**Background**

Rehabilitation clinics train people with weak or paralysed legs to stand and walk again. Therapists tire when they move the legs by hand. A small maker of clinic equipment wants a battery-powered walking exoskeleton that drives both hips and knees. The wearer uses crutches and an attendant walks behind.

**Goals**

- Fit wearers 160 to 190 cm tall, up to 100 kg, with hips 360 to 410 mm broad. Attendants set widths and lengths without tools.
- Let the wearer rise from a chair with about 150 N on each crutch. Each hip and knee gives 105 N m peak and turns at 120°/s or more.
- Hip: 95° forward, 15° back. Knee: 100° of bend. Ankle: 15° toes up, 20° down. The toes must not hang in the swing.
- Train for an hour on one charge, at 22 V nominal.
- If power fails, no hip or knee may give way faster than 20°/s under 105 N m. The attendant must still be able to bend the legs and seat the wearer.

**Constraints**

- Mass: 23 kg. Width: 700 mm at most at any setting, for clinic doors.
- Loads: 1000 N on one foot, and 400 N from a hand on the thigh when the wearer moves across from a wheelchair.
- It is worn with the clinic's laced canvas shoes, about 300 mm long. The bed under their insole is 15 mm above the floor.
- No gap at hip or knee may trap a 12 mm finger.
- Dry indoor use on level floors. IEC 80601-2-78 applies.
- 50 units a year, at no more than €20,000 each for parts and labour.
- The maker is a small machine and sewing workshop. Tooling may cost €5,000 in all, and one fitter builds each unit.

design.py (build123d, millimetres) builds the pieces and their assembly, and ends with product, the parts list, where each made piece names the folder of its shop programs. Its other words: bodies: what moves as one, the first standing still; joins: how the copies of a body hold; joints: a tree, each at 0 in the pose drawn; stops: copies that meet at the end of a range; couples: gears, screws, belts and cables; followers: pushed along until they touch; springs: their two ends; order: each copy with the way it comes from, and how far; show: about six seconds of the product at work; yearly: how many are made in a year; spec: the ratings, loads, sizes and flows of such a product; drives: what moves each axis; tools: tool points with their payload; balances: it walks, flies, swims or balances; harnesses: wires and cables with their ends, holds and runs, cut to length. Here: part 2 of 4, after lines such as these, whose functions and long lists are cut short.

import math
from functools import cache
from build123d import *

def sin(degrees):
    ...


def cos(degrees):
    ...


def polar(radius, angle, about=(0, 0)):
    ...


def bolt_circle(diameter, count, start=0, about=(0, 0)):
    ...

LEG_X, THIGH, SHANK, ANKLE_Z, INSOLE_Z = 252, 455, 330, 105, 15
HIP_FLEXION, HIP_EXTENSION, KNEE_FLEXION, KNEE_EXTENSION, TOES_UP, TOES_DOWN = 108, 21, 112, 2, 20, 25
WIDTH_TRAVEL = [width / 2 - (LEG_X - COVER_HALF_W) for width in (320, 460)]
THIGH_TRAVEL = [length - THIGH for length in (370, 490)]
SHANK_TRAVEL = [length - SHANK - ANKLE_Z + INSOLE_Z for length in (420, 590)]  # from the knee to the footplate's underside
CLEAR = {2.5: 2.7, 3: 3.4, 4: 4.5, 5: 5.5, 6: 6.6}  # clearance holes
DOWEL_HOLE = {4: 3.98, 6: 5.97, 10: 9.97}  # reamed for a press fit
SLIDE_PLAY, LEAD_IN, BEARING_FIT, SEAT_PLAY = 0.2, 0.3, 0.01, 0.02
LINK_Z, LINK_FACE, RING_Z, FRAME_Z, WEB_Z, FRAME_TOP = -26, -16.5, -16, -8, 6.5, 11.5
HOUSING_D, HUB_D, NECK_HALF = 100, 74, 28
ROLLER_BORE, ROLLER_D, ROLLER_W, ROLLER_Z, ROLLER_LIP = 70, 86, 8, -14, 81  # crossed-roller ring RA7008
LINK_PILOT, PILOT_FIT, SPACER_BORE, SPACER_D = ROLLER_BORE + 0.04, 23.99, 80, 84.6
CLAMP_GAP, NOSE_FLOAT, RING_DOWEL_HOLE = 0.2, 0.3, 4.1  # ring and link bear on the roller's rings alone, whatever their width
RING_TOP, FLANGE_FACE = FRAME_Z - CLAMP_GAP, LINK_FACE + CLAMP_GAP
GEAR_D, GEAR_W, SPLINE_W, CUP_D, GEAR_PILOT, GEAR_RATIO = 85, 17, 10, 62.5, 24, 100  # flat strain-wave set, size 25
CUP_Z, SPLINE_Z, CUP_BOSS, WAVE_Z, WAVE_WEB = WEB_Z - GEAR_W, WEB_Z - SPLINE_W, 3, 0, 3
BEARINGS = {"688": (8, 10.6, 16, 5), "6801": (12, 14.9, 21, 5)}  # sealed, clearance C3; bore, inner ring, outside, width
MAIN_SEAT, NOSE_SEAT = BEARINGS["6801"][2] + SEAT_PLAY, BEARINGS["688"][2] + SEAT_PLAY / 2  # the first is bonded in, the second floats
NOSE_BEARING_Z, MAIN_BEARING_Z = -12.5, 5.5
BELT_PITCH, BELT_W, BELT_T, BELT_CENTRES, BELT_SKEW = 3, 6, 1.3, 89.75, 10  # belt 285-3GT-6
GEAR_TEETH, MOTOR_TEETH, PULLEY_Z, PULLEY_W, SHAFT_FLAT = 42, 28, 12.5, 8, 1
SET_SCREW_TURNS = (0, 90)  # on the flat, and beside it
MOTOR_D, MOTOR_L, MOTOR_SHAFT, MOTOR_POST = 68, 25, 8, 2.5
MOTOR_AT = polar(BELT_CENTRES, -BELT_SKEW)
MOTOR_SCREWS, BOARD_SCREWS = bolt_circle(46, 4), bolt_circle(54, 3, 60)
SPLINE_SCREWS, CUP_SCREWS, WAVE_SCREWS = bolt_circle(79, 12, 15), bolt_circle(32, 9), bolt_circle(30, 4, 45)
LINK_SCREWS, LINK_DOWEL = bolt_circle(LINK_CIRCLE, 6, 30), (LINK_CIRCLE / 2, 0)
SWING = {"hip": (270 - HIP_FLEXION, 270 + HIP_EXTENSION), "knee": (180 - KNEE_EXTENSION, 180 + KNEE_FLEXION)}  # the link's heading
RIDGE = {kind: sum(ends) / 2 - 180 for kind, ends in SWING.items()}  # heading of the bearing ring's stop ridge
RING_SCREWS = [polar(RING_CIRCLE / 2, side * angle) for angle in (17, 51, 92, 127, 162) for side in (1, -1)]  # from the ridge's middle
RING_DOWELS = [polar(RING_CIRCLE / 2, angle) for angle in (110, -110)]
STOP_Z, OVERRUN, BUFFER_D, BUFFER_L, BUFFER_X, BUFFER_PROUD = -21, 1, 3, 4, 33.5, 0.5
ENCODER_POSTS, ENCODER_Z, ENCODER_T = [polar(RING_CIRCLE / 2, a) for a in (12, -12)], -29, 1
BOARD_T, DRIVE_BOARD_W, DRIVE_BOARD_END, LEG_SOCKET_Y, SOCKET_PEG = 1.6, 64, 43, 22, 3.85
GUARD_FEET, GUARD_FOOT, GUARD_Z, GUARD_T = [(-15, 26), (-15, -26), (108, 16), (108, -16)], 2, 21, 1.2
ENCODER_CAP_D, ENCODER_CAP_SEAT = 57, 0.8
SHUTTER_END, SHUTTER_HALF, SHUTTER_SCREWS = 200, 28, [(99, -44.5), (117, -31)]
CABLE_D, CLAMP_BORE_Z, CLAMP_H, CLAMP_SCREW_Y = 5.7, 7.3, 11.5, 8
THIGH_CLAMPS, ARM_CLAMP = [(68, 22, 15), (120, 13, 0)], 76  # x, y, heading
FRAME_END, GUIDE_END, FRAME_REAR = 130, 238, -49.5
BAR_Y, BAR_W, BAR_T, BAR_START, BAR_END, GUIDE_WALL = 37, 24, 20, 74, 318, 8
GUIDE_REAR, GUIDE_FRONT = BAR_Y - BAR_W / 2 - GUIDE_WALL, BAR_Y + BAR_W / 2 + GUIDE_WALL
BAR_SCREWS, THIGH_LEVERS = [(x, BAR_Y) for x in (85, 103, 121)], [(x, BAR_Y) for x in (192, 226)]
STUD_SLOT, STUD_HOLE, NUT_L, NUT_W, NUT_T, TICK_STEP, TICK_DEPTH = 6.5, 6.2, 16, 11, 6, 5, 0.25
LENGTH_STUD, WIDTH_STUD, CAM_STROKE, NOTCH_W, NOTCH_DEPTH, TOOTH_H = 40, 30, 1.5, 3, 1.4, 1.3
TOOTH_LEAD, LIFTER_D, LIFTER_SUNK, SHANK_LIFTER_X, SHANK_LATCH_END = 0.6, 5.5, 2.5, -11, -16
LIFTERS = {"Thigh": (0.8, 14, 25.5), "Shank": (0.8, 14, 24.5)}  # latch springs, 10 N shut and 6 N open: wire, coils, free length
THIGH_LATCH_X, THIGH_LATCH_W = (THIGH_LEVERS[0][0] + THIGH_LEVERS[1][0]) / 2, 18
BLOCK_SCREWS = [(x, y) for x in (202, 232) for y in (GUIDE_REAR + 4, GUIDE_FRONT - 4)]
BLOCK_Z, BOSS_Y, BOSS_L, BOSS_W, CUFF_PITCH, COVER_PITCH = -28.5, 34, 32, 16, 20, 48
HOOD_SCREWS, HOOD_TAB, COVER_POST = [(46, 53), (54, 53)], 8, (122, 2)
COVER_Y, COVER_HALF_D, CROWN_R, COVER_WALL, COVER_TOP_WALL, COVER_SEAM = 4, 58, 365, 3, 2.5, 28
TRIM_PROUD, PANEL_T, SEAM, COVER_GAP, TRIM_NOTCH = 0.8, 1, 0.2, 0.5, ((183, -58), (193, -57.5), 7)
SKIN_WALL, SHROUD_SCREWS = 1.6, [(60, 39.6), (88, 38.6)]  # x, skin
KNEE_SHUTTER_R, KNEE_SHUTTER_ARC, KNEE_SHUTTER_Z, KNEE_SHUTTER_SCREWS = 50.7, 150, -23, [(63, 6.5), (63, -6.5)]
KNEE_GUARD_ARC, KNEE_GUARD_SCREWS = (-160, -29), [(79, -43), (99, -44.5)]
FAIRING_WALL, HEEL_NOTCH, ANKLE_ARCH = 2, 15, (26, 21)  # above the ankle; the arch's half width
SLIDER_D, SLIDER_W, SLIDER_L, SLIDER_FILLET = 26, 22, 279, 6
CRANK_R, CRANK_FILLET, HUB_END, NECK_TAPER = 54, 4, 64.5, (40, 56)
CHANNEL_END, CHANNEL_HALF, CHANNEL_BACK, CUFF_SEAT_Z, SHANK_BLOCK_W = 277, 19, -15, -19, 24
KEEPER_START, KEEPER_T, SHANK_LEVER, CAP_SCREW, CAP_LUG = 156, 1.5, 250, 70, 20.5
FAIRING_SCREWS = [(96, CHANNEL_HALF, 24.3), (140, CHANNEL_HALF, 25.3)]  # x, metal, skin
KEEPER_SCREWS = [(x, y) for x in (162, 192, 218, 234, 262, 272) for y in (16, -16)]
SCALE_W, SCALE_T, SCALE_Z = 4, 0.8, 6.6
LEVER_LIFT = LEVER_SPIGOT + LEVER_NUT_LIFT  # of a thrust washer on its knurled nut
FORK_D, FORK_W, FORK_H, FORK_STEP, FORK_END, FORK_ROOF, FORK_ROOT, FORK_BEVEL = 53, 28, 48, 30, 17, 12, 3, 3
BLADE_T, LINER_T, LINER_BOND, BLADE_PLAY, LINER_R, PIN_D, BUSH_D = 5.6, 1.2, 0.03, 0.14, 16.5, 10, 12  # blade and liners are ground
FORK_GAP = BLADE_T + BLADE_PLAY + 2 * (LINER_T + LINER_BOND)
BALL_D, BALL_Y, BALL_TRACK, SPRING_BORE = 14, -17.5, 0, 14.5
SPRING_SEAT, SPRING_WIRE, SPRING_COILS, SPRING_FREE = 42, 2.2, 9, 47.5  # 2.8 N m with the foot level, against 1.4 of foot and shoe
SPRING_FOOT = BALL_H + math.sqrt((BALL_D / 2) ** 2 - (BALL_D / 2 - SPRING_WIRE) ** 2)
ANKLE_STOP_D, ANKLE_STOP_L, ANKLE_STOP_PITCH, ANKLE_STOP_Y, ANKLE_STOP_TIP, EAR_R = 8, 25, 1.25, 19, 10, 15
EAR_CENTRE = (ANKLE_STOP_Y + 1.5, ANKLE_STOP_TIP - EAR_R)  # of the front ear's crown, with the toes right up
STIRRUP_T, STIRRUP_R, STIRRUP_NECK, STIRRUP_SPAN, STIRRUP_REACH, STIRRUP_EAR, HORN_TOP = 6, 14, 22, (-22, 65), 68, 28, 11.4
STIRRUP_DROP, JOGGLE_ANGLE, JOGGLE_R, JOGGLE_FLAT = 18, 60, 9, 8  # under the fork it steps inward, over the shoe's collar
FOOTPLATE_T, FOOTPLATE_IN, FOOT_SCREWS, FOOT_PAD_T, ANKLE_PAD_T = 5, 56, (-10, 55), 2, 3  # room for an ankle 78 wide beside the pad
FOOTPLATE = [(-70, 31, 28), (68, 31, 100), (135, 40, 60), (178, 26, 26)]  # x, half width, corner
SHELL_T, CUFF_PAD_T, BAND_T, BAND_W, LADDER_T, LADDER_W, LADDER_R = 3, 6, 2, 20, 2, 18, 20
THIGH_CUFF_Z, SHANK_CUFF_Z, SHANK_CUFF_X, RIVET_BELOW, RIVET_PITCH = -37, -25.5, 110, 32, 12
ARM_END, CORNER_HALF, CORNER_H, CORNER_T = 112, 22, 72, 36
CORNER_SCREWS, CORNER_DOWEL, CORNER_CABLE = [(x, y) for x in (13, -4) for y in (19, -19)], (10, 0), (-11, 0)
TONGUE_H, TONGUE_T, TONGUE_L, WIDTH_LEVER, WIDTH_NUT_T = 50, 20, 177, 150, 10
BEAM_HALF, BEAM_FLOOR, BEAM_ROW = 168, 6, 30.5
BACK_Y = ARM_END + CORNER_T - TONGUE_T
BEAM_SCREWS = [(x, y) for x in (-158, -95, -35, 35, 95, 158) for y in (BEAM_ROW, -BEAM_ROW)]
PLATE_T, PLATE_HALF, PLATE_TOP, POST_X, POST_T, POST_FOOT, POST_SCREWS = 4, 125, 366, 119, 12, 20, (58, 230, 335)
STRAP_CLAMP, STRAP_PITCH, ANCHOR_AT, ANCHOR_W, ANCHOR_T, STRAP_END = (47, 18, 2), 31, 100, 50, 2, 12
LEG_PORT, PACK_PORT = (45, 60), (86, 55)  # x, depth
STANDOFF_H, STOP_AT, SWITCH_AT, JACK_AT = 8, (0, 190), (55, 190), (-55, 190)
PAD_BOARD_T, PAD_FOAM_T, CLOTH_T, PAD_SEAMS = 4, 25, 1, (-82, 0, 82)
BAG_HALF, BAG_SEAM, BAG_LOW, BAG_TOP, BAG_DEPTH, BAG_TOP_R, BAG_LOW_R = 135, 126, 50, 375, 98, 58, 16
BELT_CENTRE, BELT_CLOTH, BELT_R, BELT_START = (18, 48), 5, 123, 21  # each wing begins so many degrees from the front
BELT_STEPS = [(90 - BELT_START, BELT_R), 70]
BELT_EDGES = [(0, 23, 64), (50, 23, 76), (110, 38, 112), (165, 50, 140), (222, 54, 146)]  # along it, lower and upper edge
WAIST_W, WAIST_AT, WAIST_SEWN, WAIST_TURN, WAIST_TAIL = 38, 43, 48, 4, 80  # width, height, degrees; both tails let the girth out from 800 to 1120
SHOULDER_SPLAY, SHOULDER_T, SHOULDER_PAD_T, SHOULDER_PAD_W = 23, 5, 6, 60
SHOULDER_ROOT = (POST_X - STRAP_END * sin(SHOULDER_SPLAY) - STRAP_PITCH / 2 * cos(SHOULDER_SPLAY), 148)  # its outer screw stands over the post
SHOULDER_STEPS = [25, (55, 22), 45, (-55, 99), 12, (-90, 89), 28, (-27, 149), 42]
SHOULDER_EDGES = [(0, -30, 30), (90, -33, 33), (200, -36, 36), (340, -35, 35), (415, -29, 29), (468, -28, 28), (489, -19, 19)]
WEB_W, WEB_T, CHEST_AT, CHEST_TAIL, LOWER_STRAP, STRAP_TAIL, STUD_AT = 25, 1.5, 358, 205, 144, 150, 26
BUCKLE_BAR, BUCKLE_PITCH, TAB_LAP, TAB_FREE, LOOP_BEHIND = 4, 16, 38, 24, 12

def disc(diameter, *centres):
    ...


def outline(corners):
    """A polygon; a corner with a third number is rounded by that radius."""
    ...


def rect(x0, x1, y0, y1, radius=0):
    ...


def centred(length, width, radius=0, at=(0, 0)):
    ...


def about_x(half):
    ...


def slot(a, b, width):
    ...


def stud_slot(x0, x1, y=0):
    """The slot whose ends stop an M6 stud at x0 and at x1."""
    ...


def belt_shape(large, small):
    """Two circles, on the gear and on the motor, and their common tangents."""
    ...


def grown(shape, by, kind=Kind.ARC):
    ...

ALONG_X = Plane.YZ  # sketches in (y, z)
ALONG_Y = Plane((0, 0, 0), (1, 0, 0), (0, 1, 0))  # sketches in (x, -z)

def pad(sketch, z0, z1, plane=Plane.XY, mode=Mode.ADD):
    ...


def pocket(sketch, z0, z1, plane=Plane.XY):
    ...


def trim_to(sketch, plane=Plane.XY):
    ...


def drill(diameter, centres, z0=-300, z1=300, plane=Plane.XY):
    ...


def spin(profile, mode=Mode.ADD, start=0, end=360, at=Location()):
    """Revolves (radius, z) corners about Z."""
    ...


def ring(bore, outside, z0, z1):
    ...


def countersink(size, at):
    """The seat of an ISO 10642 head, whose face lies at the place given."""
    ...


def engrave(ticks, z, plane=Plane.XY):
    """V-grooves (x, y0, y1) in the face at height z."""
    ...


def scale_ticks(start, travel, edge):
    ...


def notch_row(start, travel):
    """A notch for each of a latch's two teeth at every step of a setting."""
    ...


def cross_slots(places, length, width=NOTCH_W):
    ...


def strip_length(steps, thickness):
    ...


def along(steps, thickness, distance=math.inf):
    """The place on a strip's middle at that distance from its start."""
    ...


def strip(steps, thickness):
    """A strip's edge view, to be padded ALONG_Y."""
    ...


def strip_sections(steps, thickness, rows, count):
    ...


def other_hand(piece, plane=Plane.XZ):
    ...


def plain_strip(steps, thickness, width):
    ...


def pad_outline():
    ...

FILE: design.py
def cushion(skin, below=0):
    """The back pad's shape, with its three stitched channels."""
    top = PAD_BOARD_T + PAD_FOAM_T + skin
    with BuildPart() as part:
        pad(grown(pad_outline(), skin) if skin else pad_outline(), -below, top)
        fillet(part.edges().group_by(Axis.Z)[-1], 7 + skin)
        for x in PAD_SEAMS:
            pocket(outline([(x - 8, -top - 1), (x, 3 - top, 3 - skin), (x + 8, -top - 1)]), 0, 400, ALONG_Y)
    return part.part


def make_back_pad_cover():
    with BuildPart() as part:
        add(cushion(CLOTH_T, -ANCHOR_T))
        add(cushion(0, 1), mode=Mode.SUBTRACT)
    return part.part


BAG_FRONT = PLATE_T + ANCHOR_T
BAG_STEPS = [BAG_DEPTH + BAG_FRONT - BAG_TOP_R, (90, BAG_TOP_R - CLOTH_T), BAG_TOP - BAG_LOW - BAG_TOP_R - BAG_LOW_R,
             (90, BAG_LOW_R - CLOTH_T), BAG_DEPTH - BAG_LOW_R]


def bag_cutouts():
    """(distance along the panel, sketch there): stop button, switch, socket, strap screws, and open ways for leg cables and posts"""
    back, end = strip_length(BAG_STEPS[:2], CLOTH_T) + BAG_TOP - BAG_TOP_R, strip_length(BAG_STEPS, CLOTH_T)
    cuts = [(back - y, disc(d, (0, x))) for (x, y), d in ((STOP_AT, 60), (SWITCH_AT, 30), (JACK_AT, 30))]
    cuts += [(BAG_FRONT + y, disc(CLEAR[5], (0, x))) for x, y in (*shoulder_screws(1), *shoulder_screws(-1), *loop_screws())]
    for side in (1, -1):
        cuts += [(end - LEG_PORT[1], slot((0, side * LEG_PORT[0]), (LEG_PORT[1], side * LEG_PORT[0]), 12)),
                 (end, centred(2 * (TONGUE_T + BEAM_FLOOR + POST_FOOT + 2), 30, at=(0, side * (POST_X + 8))))]
    return cuts


def make_bag_panel():
    with BuildPart() as part:
        pad(strip(BAG_STEPS, CLOTH_T), -BAG_SEAM, BAG_SEAM, ALONG_Y)
        for distance, cut in bag_cutouts():
            pocket(cut, -2, 2, Plane(along(BAG_STEPS, CLOTH_T, distance)))
    return part.part


def bag_side_form(inset, past=0):
    """X to the rear, Y up, Z outward."""
    rear, low, top = BAG_DEPTH - inset, BAG_LOW + inset, BAG_TOP - inset
    with BuildPart() as part:
        pad(outline([(-40, low), (rear, low, BAG_LOW_R - inset), (rear, top, BAG_TOP_R - inset), (-40, top)]), BAG_SEAM - past, BAG_HALF + CLOTH_T - inset)
        fillet([e for e in part.edges().group_by(Axis.Z)[-1] if e.center().X > -39], 9 - inset)
        trim_to(rect(-PLATE_T - past, 200, 0, 500))
    return part.part


@cache
def make_left_bag_side():
    with BuildPart() as part:
        add(bag_side_form(0))
        add(bag_side_form(CLOTH_T, 1), mode=Mode.SUBTRACT)
    return part.part


def make_right_bag_side():
    return other_hand(make_left_bag_side(), Plane.YZ)


SIDE_STRAP, SIDE_STRAP_W, HANDLE_STEPS = 72, 15, [30, (60, 4), 6, (-120, 22), 6, (60, 4), 30]
CLAMPED_END = [(STRAP_END, side * STRAP_PITCH / 2, CLEAR[5]) for side in (1, -1)]  # holes: along the strip, across it, diameter
HANDLE_HOLES = [(at, 0, CLEAR[5]) for at in (18, strip_length(HANDLE_STEPS, WEB_T) - 18)]
SHOULDER_HOLES = [*CLAMPED_END, (strip_length(SHOULDER_STEPS, SHOULDER_T) - STUD_AT, 0, 4.2)]
ANCHOR_STEPS = [BELT_CENTRE[0] + BELT_R + BELT_CLOTH - 3 - POST_X + STRAP_END, (90, 3), 70]
WAIST_STEPS = [(WAIST_SEWN - WAIST_TURN, BELT_R + BELT_CLOTH), (-180, BUCKLE_BAR / 2), (-WAIST_TAIL, BELT_R + BELT_CLOTH + WEB_T + BUCKLE_BAR)]


def shoulder_screws(which):
    """The outer (1) or inner (-1) screw of both shoulder straps: x, and behind the back plate."""
    x, y = polar(which * STRAP_PITCH / 2, SHOULDER_SPLAY, polar(STRAP_END, SHOULDER_SPLAY - 90, SHOULDER_ROOT))
    return [(x, y - BACK_Y), (-x, y - BACK_Y)]


def loop_screws():
    x = along(HANDLE_STEPS, WEB_T).position.X / 2 - HANDLE_HOLES[0][0]
    return [(x, LOOP_BEHIND), (-x, LOOP_BEHIND)]


def pierced(shape, steps, thickness, holes):
    with BuildPart() as part:
        add(shape)
        for distance, across, diameter in holes:
            drill(diameter, [(0, across)], -thickness, thickness, Plane(along(steps, thickness, distance)))
    return part.part


def make_side_strap():
    return plain_strip([SIDE_STRAP], WEB_T, SIDE_STRAP_W)


def make_carrying_loop():
    return pierced(plain_strip(HANDLE_STEPS, WEB_T, WEB_W), HANDLE_STEPS, WEB_T, HANDLE_HOLES)


def make_belt_anchor():
    """Webbing that is box-stitched to a wing of the waist belt, and clamped to back plate and post."""
    return pierced(plain_strip(ANCHOR_STEPS, ANCHOR_T, ANCHOR_W), ANCHOR_STEPS, ANCHOR_T, CLAMPED_END)


def make_waist_strap():
    return plain_strip(WAIST_STEPS, WEB_T, WAIST_W)


def strap_clamp_blank():
    return centred(STRAP_CLAMP[1], STRAP_CLAMP[0], 5) - disc(CLEAR[5], (0, STRAP_PITCH / 2), (0, -STRAP_PITCH / 2))


def make_strap_clamp():
    with BuildPart() as part:
        pad(strap_clamp_blank(), 0, STRAP_CLAMP[2])
    return part.part


@cache
def make_right_waist_belt():
    with BuildPart() as part:
        loft(strip_sections(BELT_STEPS, BELT_CLOTH, BELT_EDGES, 28))
    return part.part


def make_left_waist_belt():
    return other_hand(make_right_waist_belt())


def make_shoulder_strap():
    with BuildPart() as part:
        loft(strip_sections(SHOULDER_STEPS, SHOULDER_T, SHOULDER_EDGES, 96))
    return pierced(part.part, SHOULDER_STEPS, SHOULDER_T, SHOULDER_HOLES)


def make_strap_stud():
    """A cap rivet through shoulder strap and buckle tab."""
    grip = SHOULDER_T + WEB_T
    with BuildPart() as part:
        spin([(0, 3), (5, 2.6), (8, 1.4), (9, 0), (2, 0), (2, -grip), (6, -grip), (5, -grip - 1.2), (0, -grip - 1.2)])
    return part.part


def make_strap_end():
    with BuildPart() as part:
        pad(rect(-7, 2, -BAND_W / 2 - 1.5, BAND_W / 2 + 1.5, 1.5), -2.2, 2.2)
        pocket(rect(-8, 0, -BAND_W / 2, BAND_W / 2), -WEB_T / 2, WEB_T / 2)
    return part.part


SHOULDER_PAD_STEPS = [(step[0], step[1] - SHOULDER_PAD_T) if isinstance(step, tuple) else step for step in SHOULDER_STEPS[2:6]] + [2]


def make_shoulder_pad():
    return plain_strip(SHOULDER_PAD_STEPS, SHOULDER_PAD_T, SHOULDER_PAD_W)


TAB_HOLES = [(TAB_LAP - STUD_AT, 0, 4.2)]
TAB_STEPS = [TAB_LAP + TAB_FREE, (-180, BUCKLE_BAR / 2), TAB_FREE - 2]
LOWER_STEPS = [LOWER_STRAP, (153, BUCKLE_BAR / 2), STRAP_TAIL]
TAIL_STEPS = [40, (8, 200), 30, (-8, 200), CHEST_TAIL - 126]


def make_buckle_tab():
    return pierced(plain_strip(TAB_STEPS, WEB_T, WEB_W), TAB_STEPS, WEB_T, TAB_HOLES)


def make_lower_strap():
    return plain_strip(LOWER_STEPS, WEB_T, WEB_W)


def chest_steps():
    """From the shoulder strap's outer edge to the buckle in the middle."""
    turn = [62, (SHOULDER_SPLAY, 10)]
    return [*turn, (chest_place(1) * along(turn, WEB_T)).position.X - 6]


def make_chest_strap():
    return plain_strip(chest_steps(), WEB_T, WEB_W)


def make_chest_strap_tail():
    return plain_strip(TAIL_STEPS, WEB_T, BAND_W)


def make_strap_adjuster():
    """A ladder lock for 25 mm webbing; its origin is the bar that the tab is sewn round."""
    with BuildPart() as part:
        pad(rect(-8, BUCKLE_PITCH + 12, -17, 17, 4), -4, 4)
        pocket(rect(-10, 40, -13.2, 13.2), -5, 5)
        pad(disc(BUCKLE_BAR, (0, 0), (BUCKLE_PITCH, 0)), -14, 14, ALONG_Y)
        pad(centred(4, 28, at=(BUCKLE_PITCH / 2, 0)), -4, 4)
    return part.part


def side_release_buckle(length, width):
    with BuildPart() as part:
        pad(centred(length, width, 5), 0, 8)
        chamfer(part.edges().group_by(Axis.Z)[-1], 2)
        pocket(disc(14, (4, width / 2 + 3), (4, -width / 2 - 3)), 0, 8)
        pocket(centred(1, width, at=(-7, 0)), 6, 8)
        for x in (length / 2 - 6, 6 - length / 2):
            pocket(centred(3, width - 7, at=(x, 0)), 0, 8)
    return part.part


def make_chest_buckle():
    return side_release_buckle(56, 33)


WAIST_BAR = polar(BELT_R + BELT_CLOTH + WEB_T + BUCKLE_BAR / 2, WAIST_TURN - 90, BELT_CENTRE)


def make_waist_buckle():
    """Each half has a ladder lock: the strap runs round a bar, and its tail back under the locking edge."""
    bar, half = WAIST_BAR[0], WAIST_W / 2 + 0.3
    with BuildPart() as part:
        pad(centred(2 * bar + 20, WAIST_W + 8, 3), -3.5, 7)
        pocket(disc(14, (4, half + 6), (4, -half - 6)), -4, 8)
        pocket(centred(1, 60, at=(-7, 0)), 5, 8)
        for side in (1, -1):
            pocket(centred(10, 2 * half, at=(side * bar, 0)), -4, 8)
            pocket(centred(20, 2 * half, at=(side * (bar + 10), 0)), -4, BUCKLE_BAR / 2 + WEB_T)
            pad(disc(BUCKLE_BAR, (side * bar, 0)), -half - 1, half + 1, ALONG_Y)
    return part.part


# ================================================================ thigh frames
def turned_by(points, angle):
    return [(x * cos(angle) - y * sin(angle), x * sin(angle) + y * cos(angle)) for x, y in points]


def thigh_frame(far_end, guide_start, kind):
    """The gear housing, the motor's web and the channel of the length bar."""
    with BuildSketch() as cap_way:
        with BuildLine():
            arc = CenterArc((0, 0), HOUSING_D / 2 + 4, 34.5, 40)
        SlotArc(arc, 8)
    arm = outline([(30, -13.5), (57, -25.5, 8), (74, FRAME_REAR, 15), *far_end, (41, GUIDE_FRONT, 3), (41, 35), (30, 20)])
    slack = Vector(polar(1, -BELT_SKEW))
    tension_slot = lambda at, width: slot(tuple(Vector(at) - slack)[:2], tuple(Vector(at) + slack)[:2], width)
    with BuildPart() as part:
        pad(arm - cap_way.sketch + disc(HOUSING_D), FRAME_Z, FRAME_TOP)
        fillet(part.edges().filter_by(Axis.Z).sort_by_distance((*polar(HOUSING_D / 2, -24), 0))[0], 5)
        drill(ROLLER_D, [(0, 0)], FRAME_Z, ROLLER_Z + ROLLER_W + 0.5)
        drill(GEAR_D, [(0, 0)], FRAME_Z, WEB_Z)
        drill(MAIN_SEAT, [(0, 0)], FRAME_Z, MAIN_BEARING_Z + BEARINGS["6801"][3])
        drill(18, [(0, 0)])
        pocket(disc(MOTOR_D + 4, MOTOR_AT) + rect(55, 114, -60, -20) + rect(MOTOR_AT[0], FRAME_END + 9, -44, GUIDE_REAR), FRAME_Z, WEB_Z)
        pocket(rect(guide_start, 300, BAR_Y - BAR_W / 2, BAR_Y + BAR_W / 2, 4), FRAME_Z, WEB_Z)
        pocket(tension_slot(MOTOR_AT, 16.2), 0, FRAME_TOP)
        for x, y in MOTOR_SCREWS:
            pocket(tension_slot((MOTOR_AT[0] + x, MOTOR_AT[1] + y), CLEAR[4]), 0, FRAME_TOP)
        drill(CLEAR[3], turned_by(RING_SCREWS, RIDGE[kind]) + turned_by(SPLINE_SCREWS, -BELT_SKEW))
        drill(3, turned_by(GUARD_FEET, -BELT_SKEW))
        drill(DOWEL_HOLE[4], turned_by(RING_DOWELS, RIDGE[kind]))
    return part.part


@cache
def make_right_upper_frame():
    with BuildPart() as part:
        add(thigh_frame([(112, FRAME_REAR, 15), (FRAME_END, -25, 15), (FRAME_END, GUIDE_FRONT, 3)], BAR_START - 4, "hip"))
        pocket(rect(100, 140, -60, -40), FRAME_Z, WEB_Z)
        drill(CLEAR[6], BAR_SCREWS)
        drill(3, [polar(CLAMP_SCREW_Y, heading + 90, (x, y)) for x, y, heading in THIGH_CLAMPS] + SHUTTER_SCREWS)
    return part.part


def make_left_upper_frame():
    return other_hand(make_right_upper_frame())


@cache
def make_right_shutter():
    """Closes the cover's open underside behind the hip's motor, board and leads, and slides inside the cover as the thigh is set."""
    about, inner = (MOTOR_AT[0] - 1, MOTOR_AT[1]), MOTOR_D / 2 + 0.4
    floor = about[1] - inner
    with BuildPart() as part:
        pad(rect(about[0] - 9, SHUTTER_END, floor - GUARD_T, floor), -SHUTTER_HALF, SHUTTER_HALF)
        spin([(inner, LINK_Z), (inner + GUARD_T, LINK_Z), (inner + GUARD_T, WEB_Z - SEAM), (inner, WEB_Z - SEAM)], start=208, end=266, at=Pos(*about))
        for z in (-SHUTTER_HALF, FRAME_TOP, SHUTTER_HALF - GUARD_T):  # ribs
            pad(rect(about[0] + 7, SHUTTER_END, floor, floor + 4), z, z + GUARD_T)
        pad(outline([(94.5, floor), (126, floor), (126, -26.5, 3), (112.5, -26.5, 3), (110, -40), (94.5, -40)]), FRAME_TOP, FRAME_TOP + GUARD_FOOT)
        drill(CLEAR[3], SHUTTER_SCREWS, FRAME_TOP, FRAME_TOP + GUARD_FOOT)
        drill(7, SHUTTER_SCREWS, FRAME_TOP + GUARD_FOOT)
    return part.part


def make_left_shutter():
    return other_hand(make_right_shutter())


@cache
def make_left_lower_frame():
    floor = COVER_Y - COVER_HALF_D + COVER_TOP_WALL
    far_end = [(104, FRAME_REAR, 10), (112, floor, 10), (FRAME_END, floor, 2), (FRAME_END, GUIDE_REAR, 8), (GUIDE_END, GUIDE_REAR, 2), (GUIDE_END, GUIDE_FRONT, 2)]
    with BuildPart() as part:
        add(thigh_frame(far_end, THIGH + THIGH_TRAVEL[0] - BAR_END - 1, "knee"))
        drill(CLEAR[6], THIGH_LEVERS)
        drill(CLEAR[4], BLOCK_SCREWS)
        drill(3, HOOD_SCREWS + KNEE_GUARD_SCREWS)
        drill(4, [(COVER_POST[0], -COVER_POST[1])], -60, -43, ALONG_Y)
    return part.part


def make_right_lower_frame():
    return other_hand(make_left_lower_frame())


THIGH_TICKS = scale_ticks(THIGH + THIGH_TRAVEL[0] - GUIDE_END, THIGH_TRAVEL, BAR_W / 2)
THIGH_NOTCHES = notch_row(THIGH + THIGH_TRAVEL[0] - THIGH_LATCH_X, THIGH_TRAVEL)


def length_bar_blank():
    half = (BAR_W - SLIDE_PLAY) / 2
    with BuildPart() as part:
        pad(rect(BAR_START, BAR_END, -half, half, 4), -BAR_T, 0)
        pocket(stud_slot(THIGH + THIGH_TRAVEL[0] - THIGH_LEVERS[1][0], THIGH + THIGH_TRAVEL[1] - THIGH_LEVERS[0][0]), -BAR_T, 0)
        drill(6, [(x, 0) for x, _ in BAR_SCREWS])
    return part.part


def make_length_bar():
    with BuildPart() as part:
        add(length_bar_blank())
        engrave(THIGH_TICKS, 0)
        pocket(cross_slots(THIGH_NOTCHES, THIGH_LATCH_W), -BAR_T, NOTCH_DEPTH - BAR_T)
    return part.part


THIGH_STUDS = [x - THIGH_LATCH_X for x, _ in THIGH_LEVERS]

LATCHES = {"Thigh": (THIGH_STUDS, THIGH_STUDS[0] - NUT_L / 2, THIGH_LATCH_W, 0), "Shank": ([0], SHANK_LATCH_END, NUT_W, SHANK_LIFTER_X)}  # studs, end, width, spring


def latch_blank(kind):
    studs, end, width, lifter = LATCHES[kind]
    with BuildPart() as part:
        pad(about_x([(end, width / 2, 4), (studs[-1] + NUT_L / 2, width / 2, 1.5)]), -NUT_T, 0)
        pad(cross_slots((-TICK_STEP, TICK_STEP), width, NOTCH_W - SLIDE_PLAY), 0, TOOTH_H)
        drill(6, [(x, 0) for x in studs])
        drill(LIFTER_D + 0.3, [(lifter, 0)], -LIFTER_SUNK, 0)
    return part.part


def latch(kind):
    """The cam levers' nut. Its teeth sit in the slide's notches and carry the leg's load; a spring throws them clear when the lever opens."""
    with BuildPart() as part:
        add(latch_blank(kind))
        chamfer(part.edges().group_by(Axis.Z)[-1], TOOTH_LEAD)
    return part.part


def make_thigh_latch():
    return latch("Thigh")


def make_shank_latch():
    return latch("Shank")


def lifter_length(kind):
    """A latch's spring stands in the stud's slot, from its pocket in the latch to the channel's wall."""
    return LIFTER_SUNK + (BAR_T if kind == "Thigh" else SLIDER_D / 2 + LATCH_FLOOR)


def make_thigh_latch_spring():
    return plain_ring(LIFTER_D - 2 * LIFTERS["Thigh"][0], LIFTER_D, lifter_length("Thigh"))


def make_shank_latch_spring():
    return plain_ring(LIFTER_D - 2 * LIFTERS["Shank"][0], LIFTER_D, lifter_length("Shank"))


@cache
def make_left_cuff_block():
    """Bridges the lower frame's channel, and carries thigh cuff and cover."""
    middle, floor = THIGH / 2, WEB_Z - BAR_T - NUT_T - CAM_STROKE
    with BuildPart() as part:
        pad(rect(middle - 31, middle + 31, GUIDE_REAR, GUIDE_FRONT, 3), BLOCK_Z, FRAME_Z)
        pad(centred(BOSS_L, BOSS_W, 4, (middle, BOSS_Y)), THIGH_CUFF_Z, BLOCK_Z)
        pocket(rect(0, 300, BAR_Y - BAR_W / 2, BAR_Y + BAR_W / 2), WEB_Z - BAR_T - 0.3, 0)
        pocket(centred(600, THIGH_LATCH_W + 0.4, at=(0, BAR_Y)), floor, 0)
        drill(STUD_HOLE, THIGH_LEVERS[1:], floor - 5 - LEVER_LIFT, 0)  # bears the stud's tip
        pocket(rect(GUIDE_END, 300, 0, 70), WEB_Z - BAR_T - 0.3, 0)
        drill(4, BLOCK_SCREWS + [(middle + side * COVER_PITCH / 2, BOSS_Y) for side in (1, -1)])
        drill(5, [(middle + side * CUFF_PITCH / 2, BOSS_Y) for side in (1, -1)])
    return part.part


def make_right_cuff_block():
    return other_hand(make_left_cuff_block())


# ================================================================ joint drive
RING_PROFILE = [(ROLLER_LIP / 2, STOP_Z), (HOUSING_D / 2, STOP_Z), (HOUSING_D / 2, RING_TOP - LEAD_IN), (HOUSING_D / 2 - LEAD_IN, RING_TOP),
                (ROLLER_D / 2 + LEAD_IN, RING_TOP), (ROLLER_D / 2, RING_TOP - LEAD_IN), (ROLLER_D / 2, ROLLER_Z), (ROLLER_LIP / 2, ROLLER_Z)]


def stop_heading(kind):
    """Where the link points when it lies on the ridge, from the ridge's middle."""
    return SWING[kind][0] - OVERRUN - RIDGE[kind]


def buffer_seats(kind):
    """On the ridge's two ends, with Z into the metal."""
    return [Rot(0, 0, side * stop_heading(kind)) * Pos(BUFFER_X, -side * NECK_HALF, (STOP_Z + RING_Z) / 2) * Rot(side * 90, 0, 0) for side in (1, -1)]


def bearing_ring(kind):
    """Clamps the crossed-roller bearing, which centres it; the dowels only clock it. The link's flanks meet its ridge just past both ends of the range."""
    with BuildPart() as part:
        spin(RING_PROFILE)
        pocket(disc(HOUSING_D + 2) - about_x([*turned_by([(20, -NECK_HALF), (70, -NECK_HALF)], stop_heading(kind)), (80, 80)]), STOP_Z, RING_Z)
        drill(3, RING_SCREWS + turned_by(ENCODER_POSTS, RIDGE[kind]) + turned_by(ENCODER_POSTS, -RIDGE[kind]))  # to suit either leg
        drill(RING_DOWEL_HOLE, RING_DOWELS)
        for seat in buffer_seats(kind):
            drill(BUFFER_D + 0.1, [(0, 0)], 0, BUFFER_L - BUFFER_PROUD, Plane(seat))
    return part.part


def make_hip_bearing_ring():
    return bearing_ring("hip")


def make_knee_bearing_ring():
    return bearing_ring("knee")


def make_bearing_spacer():
    """The shoulder of the crossed-roller bearing; it goes in after the circular spline."""
    with BuildPart() as part:
        ring(SPACER_BORE, SPACER_D, ROLLER_Z + ROLLER_W, SPLINE_Z)
    return part.part


FLANGE_RIM, FLANGE_NOSE, FLANGE_SEAT = ROLLER_Z + ROLLER_W + 1.5, CUP_Z + CUP_BOSS, (ROLLER_BORE + BEARING_FIT) / 2
FLANGE_OUTSIDE = [(FLANGE_SEAT - 0.5, FLANGE_FACE), (FLANGE_SEAT, FLANGE_FACE + 0.5), (FLANGE_SEAT, ROLLER_Z + ROLLER_W),
                  (HUB_D / 2, ROLLER_Z + ROLLER_W), (HUB_D / 2, FLANGE_RIM)]


def make_output_flange(stock=0):
    """stock: what is left a side in the bearing's seat before it is ground."""
    with BuildPart() as part:
        spin([(0, FLANGE_FACE), *FLANGE_OUTSIDE, (0, FLANGE_RIM)])
        drill(CUP_D + 2, [(0, 0)], CUP_Z, 0)
        pad(disc(PILOT_FIT), CUP_Z, FLANGE_NOSE)
        drill(NOSE_SEAT - 2 * stock, [(0, 0)], NOSE_BEARING_Z - NOSE_FLOAT, 0)
        drill(13, [(0, 0)], NOSE_BEARING_Z - 1, 0)
        drill(4, CUP_SCREWS)
        drill(DOWEL_HOLE[4], [LINK_DOWEL])
        drill(5, LINK_SCREWS)
    return part.part


SHAFT_END, JOURNAL, NOSE = PULLEY_Z + PULLEY_W, (BEARINGS["6801"][0] + BEARING_FIT) / 2, (BEARINGS["688"][0] + BEARING_FIT / 2) / 2  # k6
SHAFT_LONG = [(5.5, SHAFT_END), (JOURNAL, SHAFT_END - 0.5), (JOURNAL, MAIN_BEARING_Z), (7, MAIN_BEARING_Z), (7, WAVE_WEB),
              (PILOT_FIT / 2 - LEAD_IN, WAVE_WEB), (PILOT_FIT / 2, WAVE_WEB - LEAD_IN), (PILOT_FIT / 2, WAVE_Z), (18, WAVE_Z)]
SHAFT_NOSE = [(3.5, NOSE_BEARING_Z), (NOSE, NOSE_BEARING_Z + 0.5), (NOSE, FLANGE_NOSE), (5, FLANGE_NOSE), (5, WAVE_Z - 3), (18, WAVE_Z - 3)]


def make_input_shaft():
    with BuildPart() as part:
        spin([(0, NOSE_BEARING_Z), *SHAFT_NOSE, *reversed(SHAFT_LONG), (0, SHAFT_END)])
        pocket(rect(-6, 6, 6 - SHAFT_FLAT, 8), PULLEY_Z, SHAFT_END)
        drill(3, WAVE_SCREWS)
    return part.part


def make_circular_spline():
    with BuildPart() as part:
        ring(CUP_D + 0.4, GEAR_D, SPLINE_Z, WEB_Z)
        chamfer(part.edges().filter_by(GeomType.CIRCLE).group_by(SortBy.RADIUS)[-1], LEAD_IN)
        drill(3, SPLINE_SCREWS)
    return part.part


def make_flexspline():
    wall = CUP_D / 2
    with BuildPart() as part:
        spin([(GEAR_PILOT / 2, CUP_Z), (20, CUP_Z), (20, CUP_Z + 1), (wall, CUP_Z + 1), (wall, WEB_Z - 0.5), (wall - 0.7, WEB_Z - 0.5),
              (wall - 0.7, CUP_Z + 1.6), (20, CUP_Z + 1.6), (20, FLANGE_NOSE), (GEAR_PILOT / 2, FLANGE_NOSE)])
        drill(CLEAR[4], CUP_SCREWS)
    return part.part


def make_wave_generator():
    with BuildPart() as part:
        ring(GEAR_PILOT, CUP_D - 1.6, WAVE_Z, WEB_Z - 0.5)
        drill(44, [(0, 0)], WAVE_WEB, WEB_Z)
        drill(CLEAR[3], WAVE_SCREWS)
    return part.part


def plain_ring(bore, outside, width):
    with BuildPart() as part:
        ring(bore, outside, 0, width)
    return part.part


def bearing_rings(bore, split, outside, width):
    return plain_ring(bore, split, width), plain_ring(split + 0.1, outside, width)


def make_motor():
    """Housing and stator; its face is z = 0, and the drive board stands on the three posts at its back."""
    with BuildPart() as part:
        pad(disc(MOTOR_D), -MOTOR_L, 0)
        chamfer(part.edges().filter_by(GeomType.CIRCLE), 1)
        pad(disc(16), 0, 2)
        pad(disc(5, *BOARD_SCREWS), -MOTOR_L - MOTOR_POST, -MOTOR_L)
        pad(centred(16, 6, 2, (0, -8)), MOTOR_D / 2 - 3, MOTOR_D / 2 + 1, ALONG_X)
        drill(MOTOR_SHAFT + 0.1, [(0, 0)])
        drill(39, [(0, 0)], 4 - MOTOR_L, -4)
        drill(4, MOTOR_SCREWS, -7, 0)
        drill(2.5, BOARD_SCREWS, -40, 4 - MOTOR_L)
    return part.part


def make_motor_rotor():
    with BuildPart() as part:
        pad(disc(MOTOR_SHAFT), -MOTOR_L - 0.5, SHAFT_END - WEB_Z)
        pad(disc(38), 4.1 - MOTOR_L, -4.1)
        pocket(rect(-6, 6, MOTOR_SHAFT / 2 - SHAFT_FLAT, 8), PULLEY_Z - WEB_Z, 20)
    return part.part


def pulley_radius(teeth):
    return teeth * BELT_PITCH / math.tau - 0.38  # 3GT pitch line


def pulley(teeth, bore):
    """Its D-bore carries the torque; the set screws take up the play and hold it along the shaft."""
    radius = pulley_radius(teeth)
    with BuildPart() as part:
        pad(disc(2 * radius) - disc(1.8, *bolt_circle(2 * radius - 0.5, teeth, 90)), 0, PULLEY_W)
        for z in (0, PULLEY_W - 0.7):
            pad(disc(2 * radius + 4), z, z + 0.7)
        pocket(disc(bore + 0.02) & rect(-bore, bore, -bore, bore / 2 - SHAFT_FLAT + 0.02), 0, PULLEY_W)
        for turn in SET_SCREW_TURNS:
            drill(3, [(0, -PULLEY_W / 2)], 0, 30, Plane(Rot(0, 0, turn) * ALONG_Y.location))
    return part.part


def make_gear_pulley():
    return pulley(GEAR_TEETH, BEARINGS["6801"][0])


def make_motor_pulley():
    return pulley(MOTOR_TEETH, MOTOR_SHAFT)


def make_belt():
    large, small = pulley_radius(GEAR_TEETH), pulley_radius(MOTOR_TEETH)
    with BuildPart() as part:
        pad(belt_shape(large + BELT_T, small + BELT_T) - belt_shape(large, small), -BELT_W / 2, BELT_W / 2)
    return part.part


def make_belt_guard():
    with BuildPart() as part:
        pad(belt_shape(24.5, 18), FRAME_TOP, GUARD_Z + GUARD_T)
        chamfer(part.edges().group_by(Axis.Z)[-1], 0.8)
        pocket(disc(HOUSING_D) - disc(ROLLER_D), FRAME_TOP, FRAME_TOP + 1.9)  # over the ring's screws
        pad(disc(10, *[(x + 3 * (1 if x < 0 else -1), y * 0.86) for x, y in GUARD_FEET]) + disc(8, *GUARD_FEET), FRAME_TOP, FRAME_TOP + 6)
        pocket(belt_shape(23, 16.5), 0, GUARD_Z)
        drill(6.4, GUARD_FEET, FRAME_TOP + GUARD_FOOT, 30)
        drill(CLEAR[3], GUARD_FEET)
    return part.part


def make_cable_clamp():
    with BuildPart() as part:
        pad(outline([(-5, 0), (12, 0), (12, CLAMP_H), (-5, CLAMP_H, 4)]), -4, 4, ALONG_X)
        drill(CABLE_D, [(0, CLAMP_BORE_Z)], plane=ALONG_X)
        pocket(rect(-6, 0, CLAMP_BORE_Z - 1.5, CLAMP_BORE_Z + 1.5), -5, 5, ALONG_X)
        drill(CLEAR[3], [(0, CLAMP_SCREW_Y)])
    return part.part


def drive_board_blank():
    half = DRIVE_BOARD_W / 2
    with BuildPart() as part:
        pad(disc(DRIVE_BOARD_W) + outline([(0, -half), (DRIVE_BOARD_END, -half, 1), (DRIVE_BOARD_END, half, 1), (0, half)]), 0, BOARD_T)
        drill(CLEAR[2.5], BOARD_SCREWS)
    return part.part


def make_drive_board():
    with BuildPart() as part:
        add(drive_board_blank())
        drill(3, [(DRIVE_BOARD_END - 4.7, side * LEG_SOCKET_Y + peg) for side in (1, -1) for peg in (SOCKET_PEG, -SOCKET_PEG)])  # pegs of the Micro-Fit sockets
    return part.part


def encoder_outline():
    return about_x([(-7, 7, 4), (30, 7, 4), (41, 14, 4), (51, 14, 3)])


def make_encoder_board():
    with BuildPart() as part:
        pad(encoder_outline(), 0, ENCODER_T)
        drill(3.2, ENCODER_POSTS)
    return part.part


def make_encoder_cap():
    """Covers the board and the link's hub where a long thigh setting bares them. Pressed, its skirt meets the link before the chip does."""
    with BuildPart() as part:
        pad(disc(ENCODER_CAP_D), 0, ENCODER_T)
        pad(disc(28) - disc(24), 0, LINK_Z - ENCODER_Z + ENCODER_T - 0.5)
        pocket(grown(encoder_outline(), 0.3), 0, 10)
        pad(disc(ENCODER_CAP_D) + encoder_outline(), -GUARD_T, 0)
        drill(6.4, ENCODER_POSTS, -5, -ENCODER_CAP_SEAT)
        drill(CLEAR[3], ENCODER_POSTS)
    return part.part


def make_encoder_post():
    """A hexagon spacer, male and female M3."""
    with BuildPart() as part:
        pad(outline(bolt_circle(5.7, 6)), 0, STOP_Z - ENCODER_Z)
        pad(disc(3), -6, 0)
        drill(3, [(0, 0)], 2.5, 20)
    return part.part


def link_hub():
    """What a link has where it sits on the output flange: pilot, clamping rim, screws, dowel and the magnet's pocket."""
    ring(LINK_PILOT, HUB_D, LINK_FACE, ROLLER_Z)
    drill(CLEAR[5], LINK_SCREWS)
    drill(9.5, LINK_SCREWS, LINK_Z, LINK_Z + 5)
    drill(4, [LINK_DOWEL])
    drill(6.1, [(0, 0)], LINK_Z, LINK_Z + 3)


# ================================================================ shank and foot
def shank_outline():
    return about_x([(0, NECK_HALF), (NECK_TAPER[0], NECK_HALF, 6), (NECK_TAPER[1], CHANNEL_HALF, 15), (CHANNEL_END, CHANNEL_HALF, 2)])


def upper_shank_blank():
    with BuildPart() as part:
        pad(disc(HUB_D) + shank_outline(), LINK_Z, SLIDER_W / 2)
        fillet([e for e in part.edges().filter_by(Axis.Z) if 20 < e.center().X < 28], 8)
        drill(2 * CRANK_R, [(0, 0)], LINK_FACE + CRANK_FILLET)
        drill(2 * (CRANK_R - CRANK_FILLET), [(0, 0)], LINK_FACE)
        pocket(centred(700, SLIDER_D), -SLIDER_W / 2, 20)
        pocket(rect(HUB_END, 400, -50, 50), LINK_Z, CHANNEL_BACK)
        pad(centred(BOSS_L, SHANK_BLOCK_W, 4, (SHANK_CUFF_X, 0)), CUFF_SEAT_Z, CHANNEL_BACK)
        link_hub()
        drill(5, [(SHANK_CUFF_X + side * CUFF_PITCH / 2, 0) for side in (1, -1)])
        drill(3, KEEPER_SCREWS, 0)
        drill(STUD_HOLE, [(SHANK_LEVER, 0)], plane=ALONG_Y)  # both walls bear the stud
        drill(4, [(CAP_SCREW, 0), *((x, 0) for x, *_ in FAIRING_SCREWS)], plane=ALONG_Y)  # through both walls, to suit either leg
        drill(3, KNEE_SHUTTER_SCREWS, plane=ALONG_Y)
    return part.part


def make_upper_shank():
    """The knee's hub and the slider's channel in one piece, so that no tab or screw carries the leg's bending: 1000 N on the foot gives 110 MPa at the crank's root."""
    with BuildPart() as part:
        add(upper_shank_blank())
        spin([(HUB_D / 2 + 1, LINK_FACE), (CRANK_R, LINK_FACE, CRANK_FILLET), (CRANK_R, 0), (HUB_D / 2 + 1, 0)], Mode.SUBTRACT, -60, 60)
    return part.part


def keeper_blank():
    return rect(KEEPER_START, CHANNEL_END, -CHANNEL_HALF - 1, CHANNEL_HALF + 1, 2) - disc(CLEAR[3], *KEEPER_SCREWS)


def make_shank_keeper():
    with BuildPart() as part:
        pad(keeper_blank(), 0, KEEPER_T)
    return part.part


SCALE_SPAN = (CHANNEL_END - SHANK - SHANK_TRAVEL[1] - 3, CHANNEL_END - SHANK - SHANK_TRAVEL[0] - 3)
SHANK_TICKS = [(SCALE_SPAN[0] + 3 + k * TICK_STEP, 0.5 if k % 2 else -1, SCALE_W / 2) for k in range(round((SHANK_TRAVEL[1] - SHANK_TRAVEL[0]) / TICK_STEP))]
SHANK_NOTCHES, LATCH_FLOOR = notch_row(SHANK_LEVER - SHANK - SHANK_TRAVEL[1], SHANK_TRAVEL), SLIDER_D / 2 - NUT_T - CAM_STROKE


def shank_slider_blank():
    """Its origin is the ankle; X points down and Y to the front."""
    deep, wide = (SLIDER_D - SLIDE_PLAY) / 2, (SLIDER_W - SLIDE_PLAY) / 2
    first, last = (SHANK_LEVER - SHANK - travel for travel in reversed(SHANK_TRAVEL))
    with BuildPart() as part:
        pad(about_x([(-SLIDER_L, deep, 2), (-FORK_H, deep, SLIDER_FILLET), (2 - FORK_H, FORK_D / 2, 2), (FORK_END, FORK_D / 2, 16)]), -FORK_W / 2, FORK_W / 2)
        for side in (1, -1):
            pocket(rect(-SLIDER_L, -FORK_STEP, -30, 30), *sorted((side * wide, side * FORK_W)))
        pocket(stud_slot(first + SHANK_LIFTER_X - 1, last), -30, 30, ALONG_Y)
        pocket(rect(first + SHANK_LATCH_END, last + 10, -NUT_W / 2 - 0.2, NUT_W / 2 + 0.2, 3.5), LATCH_FLOOR, 30, ALONG_Y)
        pocket(slot((SCALE_SPAN[0], -SCALE_Z), (SCALE_SPAN[1], -SCALE_Z), SCALE_W + 0.5), -30, SCALE_T + 0.1 - deep, ALONG_Y)
        drill(DOWEL_HOLE[PIN_D], [(0, 0)])
    return part.part


def fork_slot():
    return rect(-FORK_ROOF, FORK_END + 10, -FORK_GAP / 2, FORK_GAP / 2, FORK_ROOT)


def make_shank_slider():
    """Behind the pin its fork holds the spring that lifts the toes, and before it the screw that stops the shank from tipping forward in stance.
    1000 N on the ball of the foot gives 125 MPa in its rails, and under 190 at the fork's root even if the pressed pin lets go."""
    with BuildPart() as part:
        add(shank_slider_blank())
        chamfer([e for e in part.edges() if abs(e.center().Z) > FORK_W / 2 - 0.01 and e.center().X > 1 - FORK_STEP and not e.is_closed], FORK_BEVEL)
        pocket(cross_slots(SHANK_NOTCHES, NUT_W), LATCH_FLOOR - NOTCH_DEPTH, LATCH_FLOOR, ALONG_Y)
        pocket(fork_slot(), -30, 30, ALONG_Y)
        drill(SPRING_BORE, [(BALL_Y, 0)], -SPRING_SEAT, 20, ALONG_X)
        drill(ANKLE_STOP_D, [(ANKLE_STOP_Y, 0)], -60, 0, ALONG_X)
        drill(ANKLE_STOP_D + 0.5, [(ANKLE_STOP_Y, 0)], -60, -FORK_STEP, ALONG_X)
    return part.part


def shank_scale_blank():
    return rect(*SCALE_SPAN, -SCALE_W / 2, SCALE_W / 2, 1)


def make_shank_scale():
    """A rule let into the slider's back and read at the channel's end, so that no tick notches the slider."""
    with BuildPart() as part:
        pad(shank_scale_blank(), 0, SCALE_T)
        engrave(SHANK_TICKS, SCALE_T)
    return part.part


def make_shank_cuff_block():
    with BuildPart() as part:
        pad(centred(BOSS_L, SHANK_BLOCK_W, 4), SHANK_CUFF_Z, CUFF_SEAT_Z)
        drill(CLEAR[5], [(side * CUFF_PITCH / 2, 0) for side in (1, -1)])
    return part.part


JOGGLE = [(JOGGLE_ANGLE, JOGGLE_R), JOGGLE_FLAT, (-JOGGLE_ANGLE, JOGGLE_R)]
JOGGLE_END, STIRRUP_Z = along(JOGGLE, STIRRUP_T).position, INSOLE_Z + FOOTPLATE_T
STIRRUP_STEPS = [*JOGGLE, ANKLE_Z - STIRRUP_DROP - JOGGLE_END.X - STIRRUP_R - STIRRUP_T - STIRRUP_Z, (90, STIRRUP_R),
                 STIRRUP_REACH - JOGGLE_END.Z - STIRRUP_R - STIRRUP_T / 2]
FLARE_START, FLARE_END = strip_length(JOGGLE, STIRRUP_T) + 4, strip_length(STIRRUP_STEPS[:-1], STIRRUP_T)


def stirrup_front(distance):
    """The stirrup's front edge, which sweeps out toward the toes through its last bend."""
    share = (distance - FLARE_START) / (FLARE_END - FLARE_START)
    return STIRRUP_NECK + (STIRRUP_SPAN[1] - STIRRUP_NECK) * share ** 2


def stirrup_blade():
    """X forward, Y up. The crown of its front ear meets the stop screw, its rear ear the fork's roof; the ball runs in a hollow of the rear one."""
    horn, crest = BALL_Y - BALL_D / 2 - SEAM, -BALL_Y - BALL_D / 2 - SEAM
    top = [(-6.2, crest, 9), (-11.5, BALL_TRACK, BALL_D / 2), (horn, BALL_TRACK, BALL_D / 2), (horn, HORN_TOP, 0), (-STIRRUP_EAR, HORN_TOP, 1.5), (-STIRRUP_EAR - 1, 0, 8)]
    rear = turned_by([corner[:2] for corner in top], TOES_DOWN)
    ahead, behind = 8, TOES_UP + 2  # the crown's arc, from its top
    apex = polar(EAR_R / cos((ahead + behind) / 2), 90 + (behind - ahead) / 2, EAR_CENTRE)
    top_front = [(*polar(5.5, -ahead, apex), 1), (*apex, EAR_R), (*polar(10, 180 + behind, apex), 4), (4.5, ANKLE_STOP_TIP, 6), (-4.8, ANKLE_STOP_TIP, 8)]
    front = turned_by([corner[:2] for corner in top_front], -TOES_UP)
    return outline([*((*at, corner[2]) for at, corner in zip(front + rear, top_front + top)),
                    (STIRRUP_SPAN[0], -STIRRUP_DROP), (STIRRUP_NECK, -STIRRUP_DROP), (STIRRUP_NECK, -13, 8)])


@cache
def make_left_stirrup():
    """Only its thin shank enters the shoe, beside the heel; its foot lies on the footplate."""
    start, (x0, x1) = Location(Plane((0, -STIRRUP_DROP, 0), (0, -1, 0), (0, 0, 1))), STIRRUP_SPAN
    distances = [FLARE_START + (FLARE_END - FLARE_START) * k / 16 for k in range(17)]
    flare = [start * along(STIRRUP_STEPS, STIRRUP_T, d) * (ALONG_X * rect(stirrup_front(d), x1 + 5, -STIRRUP_T, STIRRUP_T)) for d in distances]
    with BuildPart() as part:
        pad(strip(STIRRUP_STEPS, STIRRUP_T), x0, x1, Plane(start * ALONG_Y.location))
        pocket(rect(STIRRUP_NECK, x1 + 5, flare[0].center().Y, 0), -10, 40)
        loft(flare, mode=Mode.SUBTRACT)
        pad(stirrup_blade(), -STIRRUP_T / 2, STIRRUP_T / 2)
        for side in (1, -1):  # the ground faces
            pocket(rect(-40, 40, -FORK_END, 20), *sorted((side * BLADE_T / 2, side * STIRRUP_T)))
        drill(BUSH_D, [(0, 0)])
        drill(5, [(x, -FOOTPLATE_IN) for x in FOOT_SCREWS], plane=ALONG_Y)
    return part.part


def make_right_stirrup():
    return other_hand(make_left_stirrup(), Plane.XY)


BUSH_BORE, BUSH_FIT, BUSH_L = PIN_D + 0.09, 0.04, BLADE_T - 0.1  # the bore closes by the fit


def make_ankle_bush():
    with BuildPart() as part:
        ring(BUSH_BORE, BUSH_D + BUSH_FIT, -BUSH_L / 2, BUSH_L / 2)
        chamfer(part.edges().group_by(Axis.Z)[-1].sort_by(SortBy.RADIUS)[-1], LEAD_IN)
    return part.part


def ankle_liner_blank():
    shape = disc(2 * LINER_R) & rect(FORK_ROOT - FORK_ROOF, 30, BALL_Y + SPRING_BORE / 2, ANKLE_STOP_Y - ANKLE_STOP_D / 2 - 0.5, 1)
    return shape - disc(PIN_D + 0.2) - disc(2.5, (0, 10), (8, 7), (8, -5))  # grease pockets


def make_ankle_liner():
    """A greased thrust plate on each cheek of the fork, hung on the pin. The pair takes the foot's roll."""
    with BuildPart() as part:
        pad(ankle_liner_blank(), -LINER_T / 2, LINER_T / 2)
    return part.part


def make_ankle_spring():
    return plain_ring(BALL_D - 2 * SPRING_WIRE, BALL_D, SPRING_SEAT - SPRING_FOOT)


def make_ball():
    with BuildPart() as part:
        Sphere(BALL_D / 2)
    return part.part


def make_footplate():
    """Spring-tempered. It lies under the stirrup, so that the floor's push bends it over the stirrup's front edge, where it has no hole: 370 MPa under 1000 N."""
    with BuildPart() as part:
        pad(about_x(FOOTPLATE), 0, FOOTPLATE_T)
        for x in FOOT_SCREWS:
            countersink(5, Pos(x, 0, 0) * Rot(180, 0, 0))
    return part.part


def foot_filler_blank():
    return about_x(FOOTPLATE) - rect(STIRRUP_SPAN[0] - 0.5, STIRRUP_SPAN[1] + 0.5, FOOTPLATE_IN - STIRRUP_REACH - 0.5, 60)


def make_foot_filler():
    """Brings the footplate level with the stirrup's foot."""
    with BuildPart() as part:
        pad(foot_filler_blank(), -STIRRUP_T / 2, STIRRUP_T / 2)
    return part.part


def foot_pad_blank():
    bend = FOOTPLATE_IN - STIRRUP_REACH + STIRRUP_STEPS[-1]
    return about_x(FOOTPLATE) - rect(STIRRUP_SPAN[0] - 3, STIRRUP_SPAN[1] + 3, bend, 60, 3)


def make_foot_pad():
    with BuildPart() as part:
        pad(foot_pad_blank(), -FOOT_PAD_T / 2, FOOT_PAD_T / 2)
    return part.part


def ankle_pad_blank():
    return rect(1.5 - ANKLE_ARCH[0], FORK_END - FORK_BEVEL, 1.5 - ANKLE_ARCH[1], ANKLE_ARCH[1] - 1.5, 14.5)


def make_ankle_pad():
    """Skinned foam on the fork's inner cheek: it stays at the ankle bone at every shank length."""
    with BuildPart() as part:
        pad(ankle_pad_blank(), -ANKLE_PAD_T / 2, ANKLE_PAD_T / 2)
    return part.part


# ================================================================ pelvis
def make_pelvic_arm():
    """X to the rear, Z outward"""
    crank = HOUSING_D / 2 + 3
    with BuildPart() as part:
        pad(disc(HUB_D) + rect(0, ARM_END, -NECK_HALF, NECK_HALF), LINK_Z, FRAME_TOP)
        fillet([e for e in part.edges().filter_by(Axis.Z) if 20 < e.center().X < 28], 8)
        pocket(rect(-50, crank, -50, 50), LINK_FACE, 20)
        pocket(rect(crank + 22, 200, -50, 50), LINK_Z, -CORNER_HALF)
        pocket(rect(crank + 9, ARM_END - 22, -14, 14, 7), LINK_Z, -2)
        pocket(rect(ARM_CLAMP + 7, 200, -7.5, 7.5, 7), 4, 20)  # the cable's way to the corner block
        link_hub()
        drill(3, [(ARM_CLAMP, CLAMP_SCREW_Y)], -3, 20)
        for side in (1, -1):
            drill(4, [(x, 0) for x, _ in SHROUD_SCREWS], *sorted((side * 16, side * 40)), ALONG_Y)
        drill(6, [(y, -x) for x, y in CORNER_SCREWS], ARM_END - 17, ARM_END, ALONG_X)
        drill(DOWEL_HOLE[6], [(CORNER_DOWEL[1], -CORNER_DOWEL[0])], ARM_END - 12, ARM_END, ALONG_X)
    return part.part


def make_pelvic_slider():
    """The corner block and its tongue: X inward, Z to the rear."""
    first, last = (LEG_X - WIDTH_LEVER + travel for travel in WIDTH_TRAVEL)
    front, half = CORNER_T - TONGUE_T + SLIDE_PLAY, (TONGUE_H - SLIDE_PLAY) / 2
    with BuildPart() as part:
        pad(about_x([(-CORNER_HALF, CORNER_H / 2, 2), (CORNER_HALF, CORNER_H / 2, 2), (CORNER_HALF, half, 5.5), (TONGUE_L, half, 3)]), 0, CORNER_T)
        pocket(rect(CORNER_HALF, 300, -50, 50), 0, front)
        pocket(stud_slot(first, last), 0, CORNER_T)
        pocket(rect(first - 10, last + 10, -NUT_W / 2 - 0.2, NUT_W / 2 + 0.2, 3.5), 0, front + NUT_T + 0.2)
        pocket(rect(last + 18, TONGUE_L - 8, -15, 15, 7), 0, CORNER_T)
        drill(CLEAR[6], CORNER_SCREWS)
        drill(11, CORNER_SCREWS, CORNER_T - 7, CORNER_T)
        drill(6, [CORNER_DOWEL], 0, 12)
        drill(13, [CORNER_CABLE])
    return part.part


def make_pelvic_beam():
    with BuildPart() as part:
        pad(centred(2 * BEAM_HALF, CORNER_H, 2), 0, TONGUE_T + BEAM_FLOOR)
        pocket(centred(400, TONGUE_H), 0, TONGUE_T)
        drill(5, BEAM_SCREWS + [(x, y) for x in (POST_X, -POST_X) for y in (BEAM_ROW, -BEAM_ROW)])
        drill(CLEAR[6], [(WIDTH_LEVER, 0), (-WIDTH_LEVER, 0)])
    return part.part
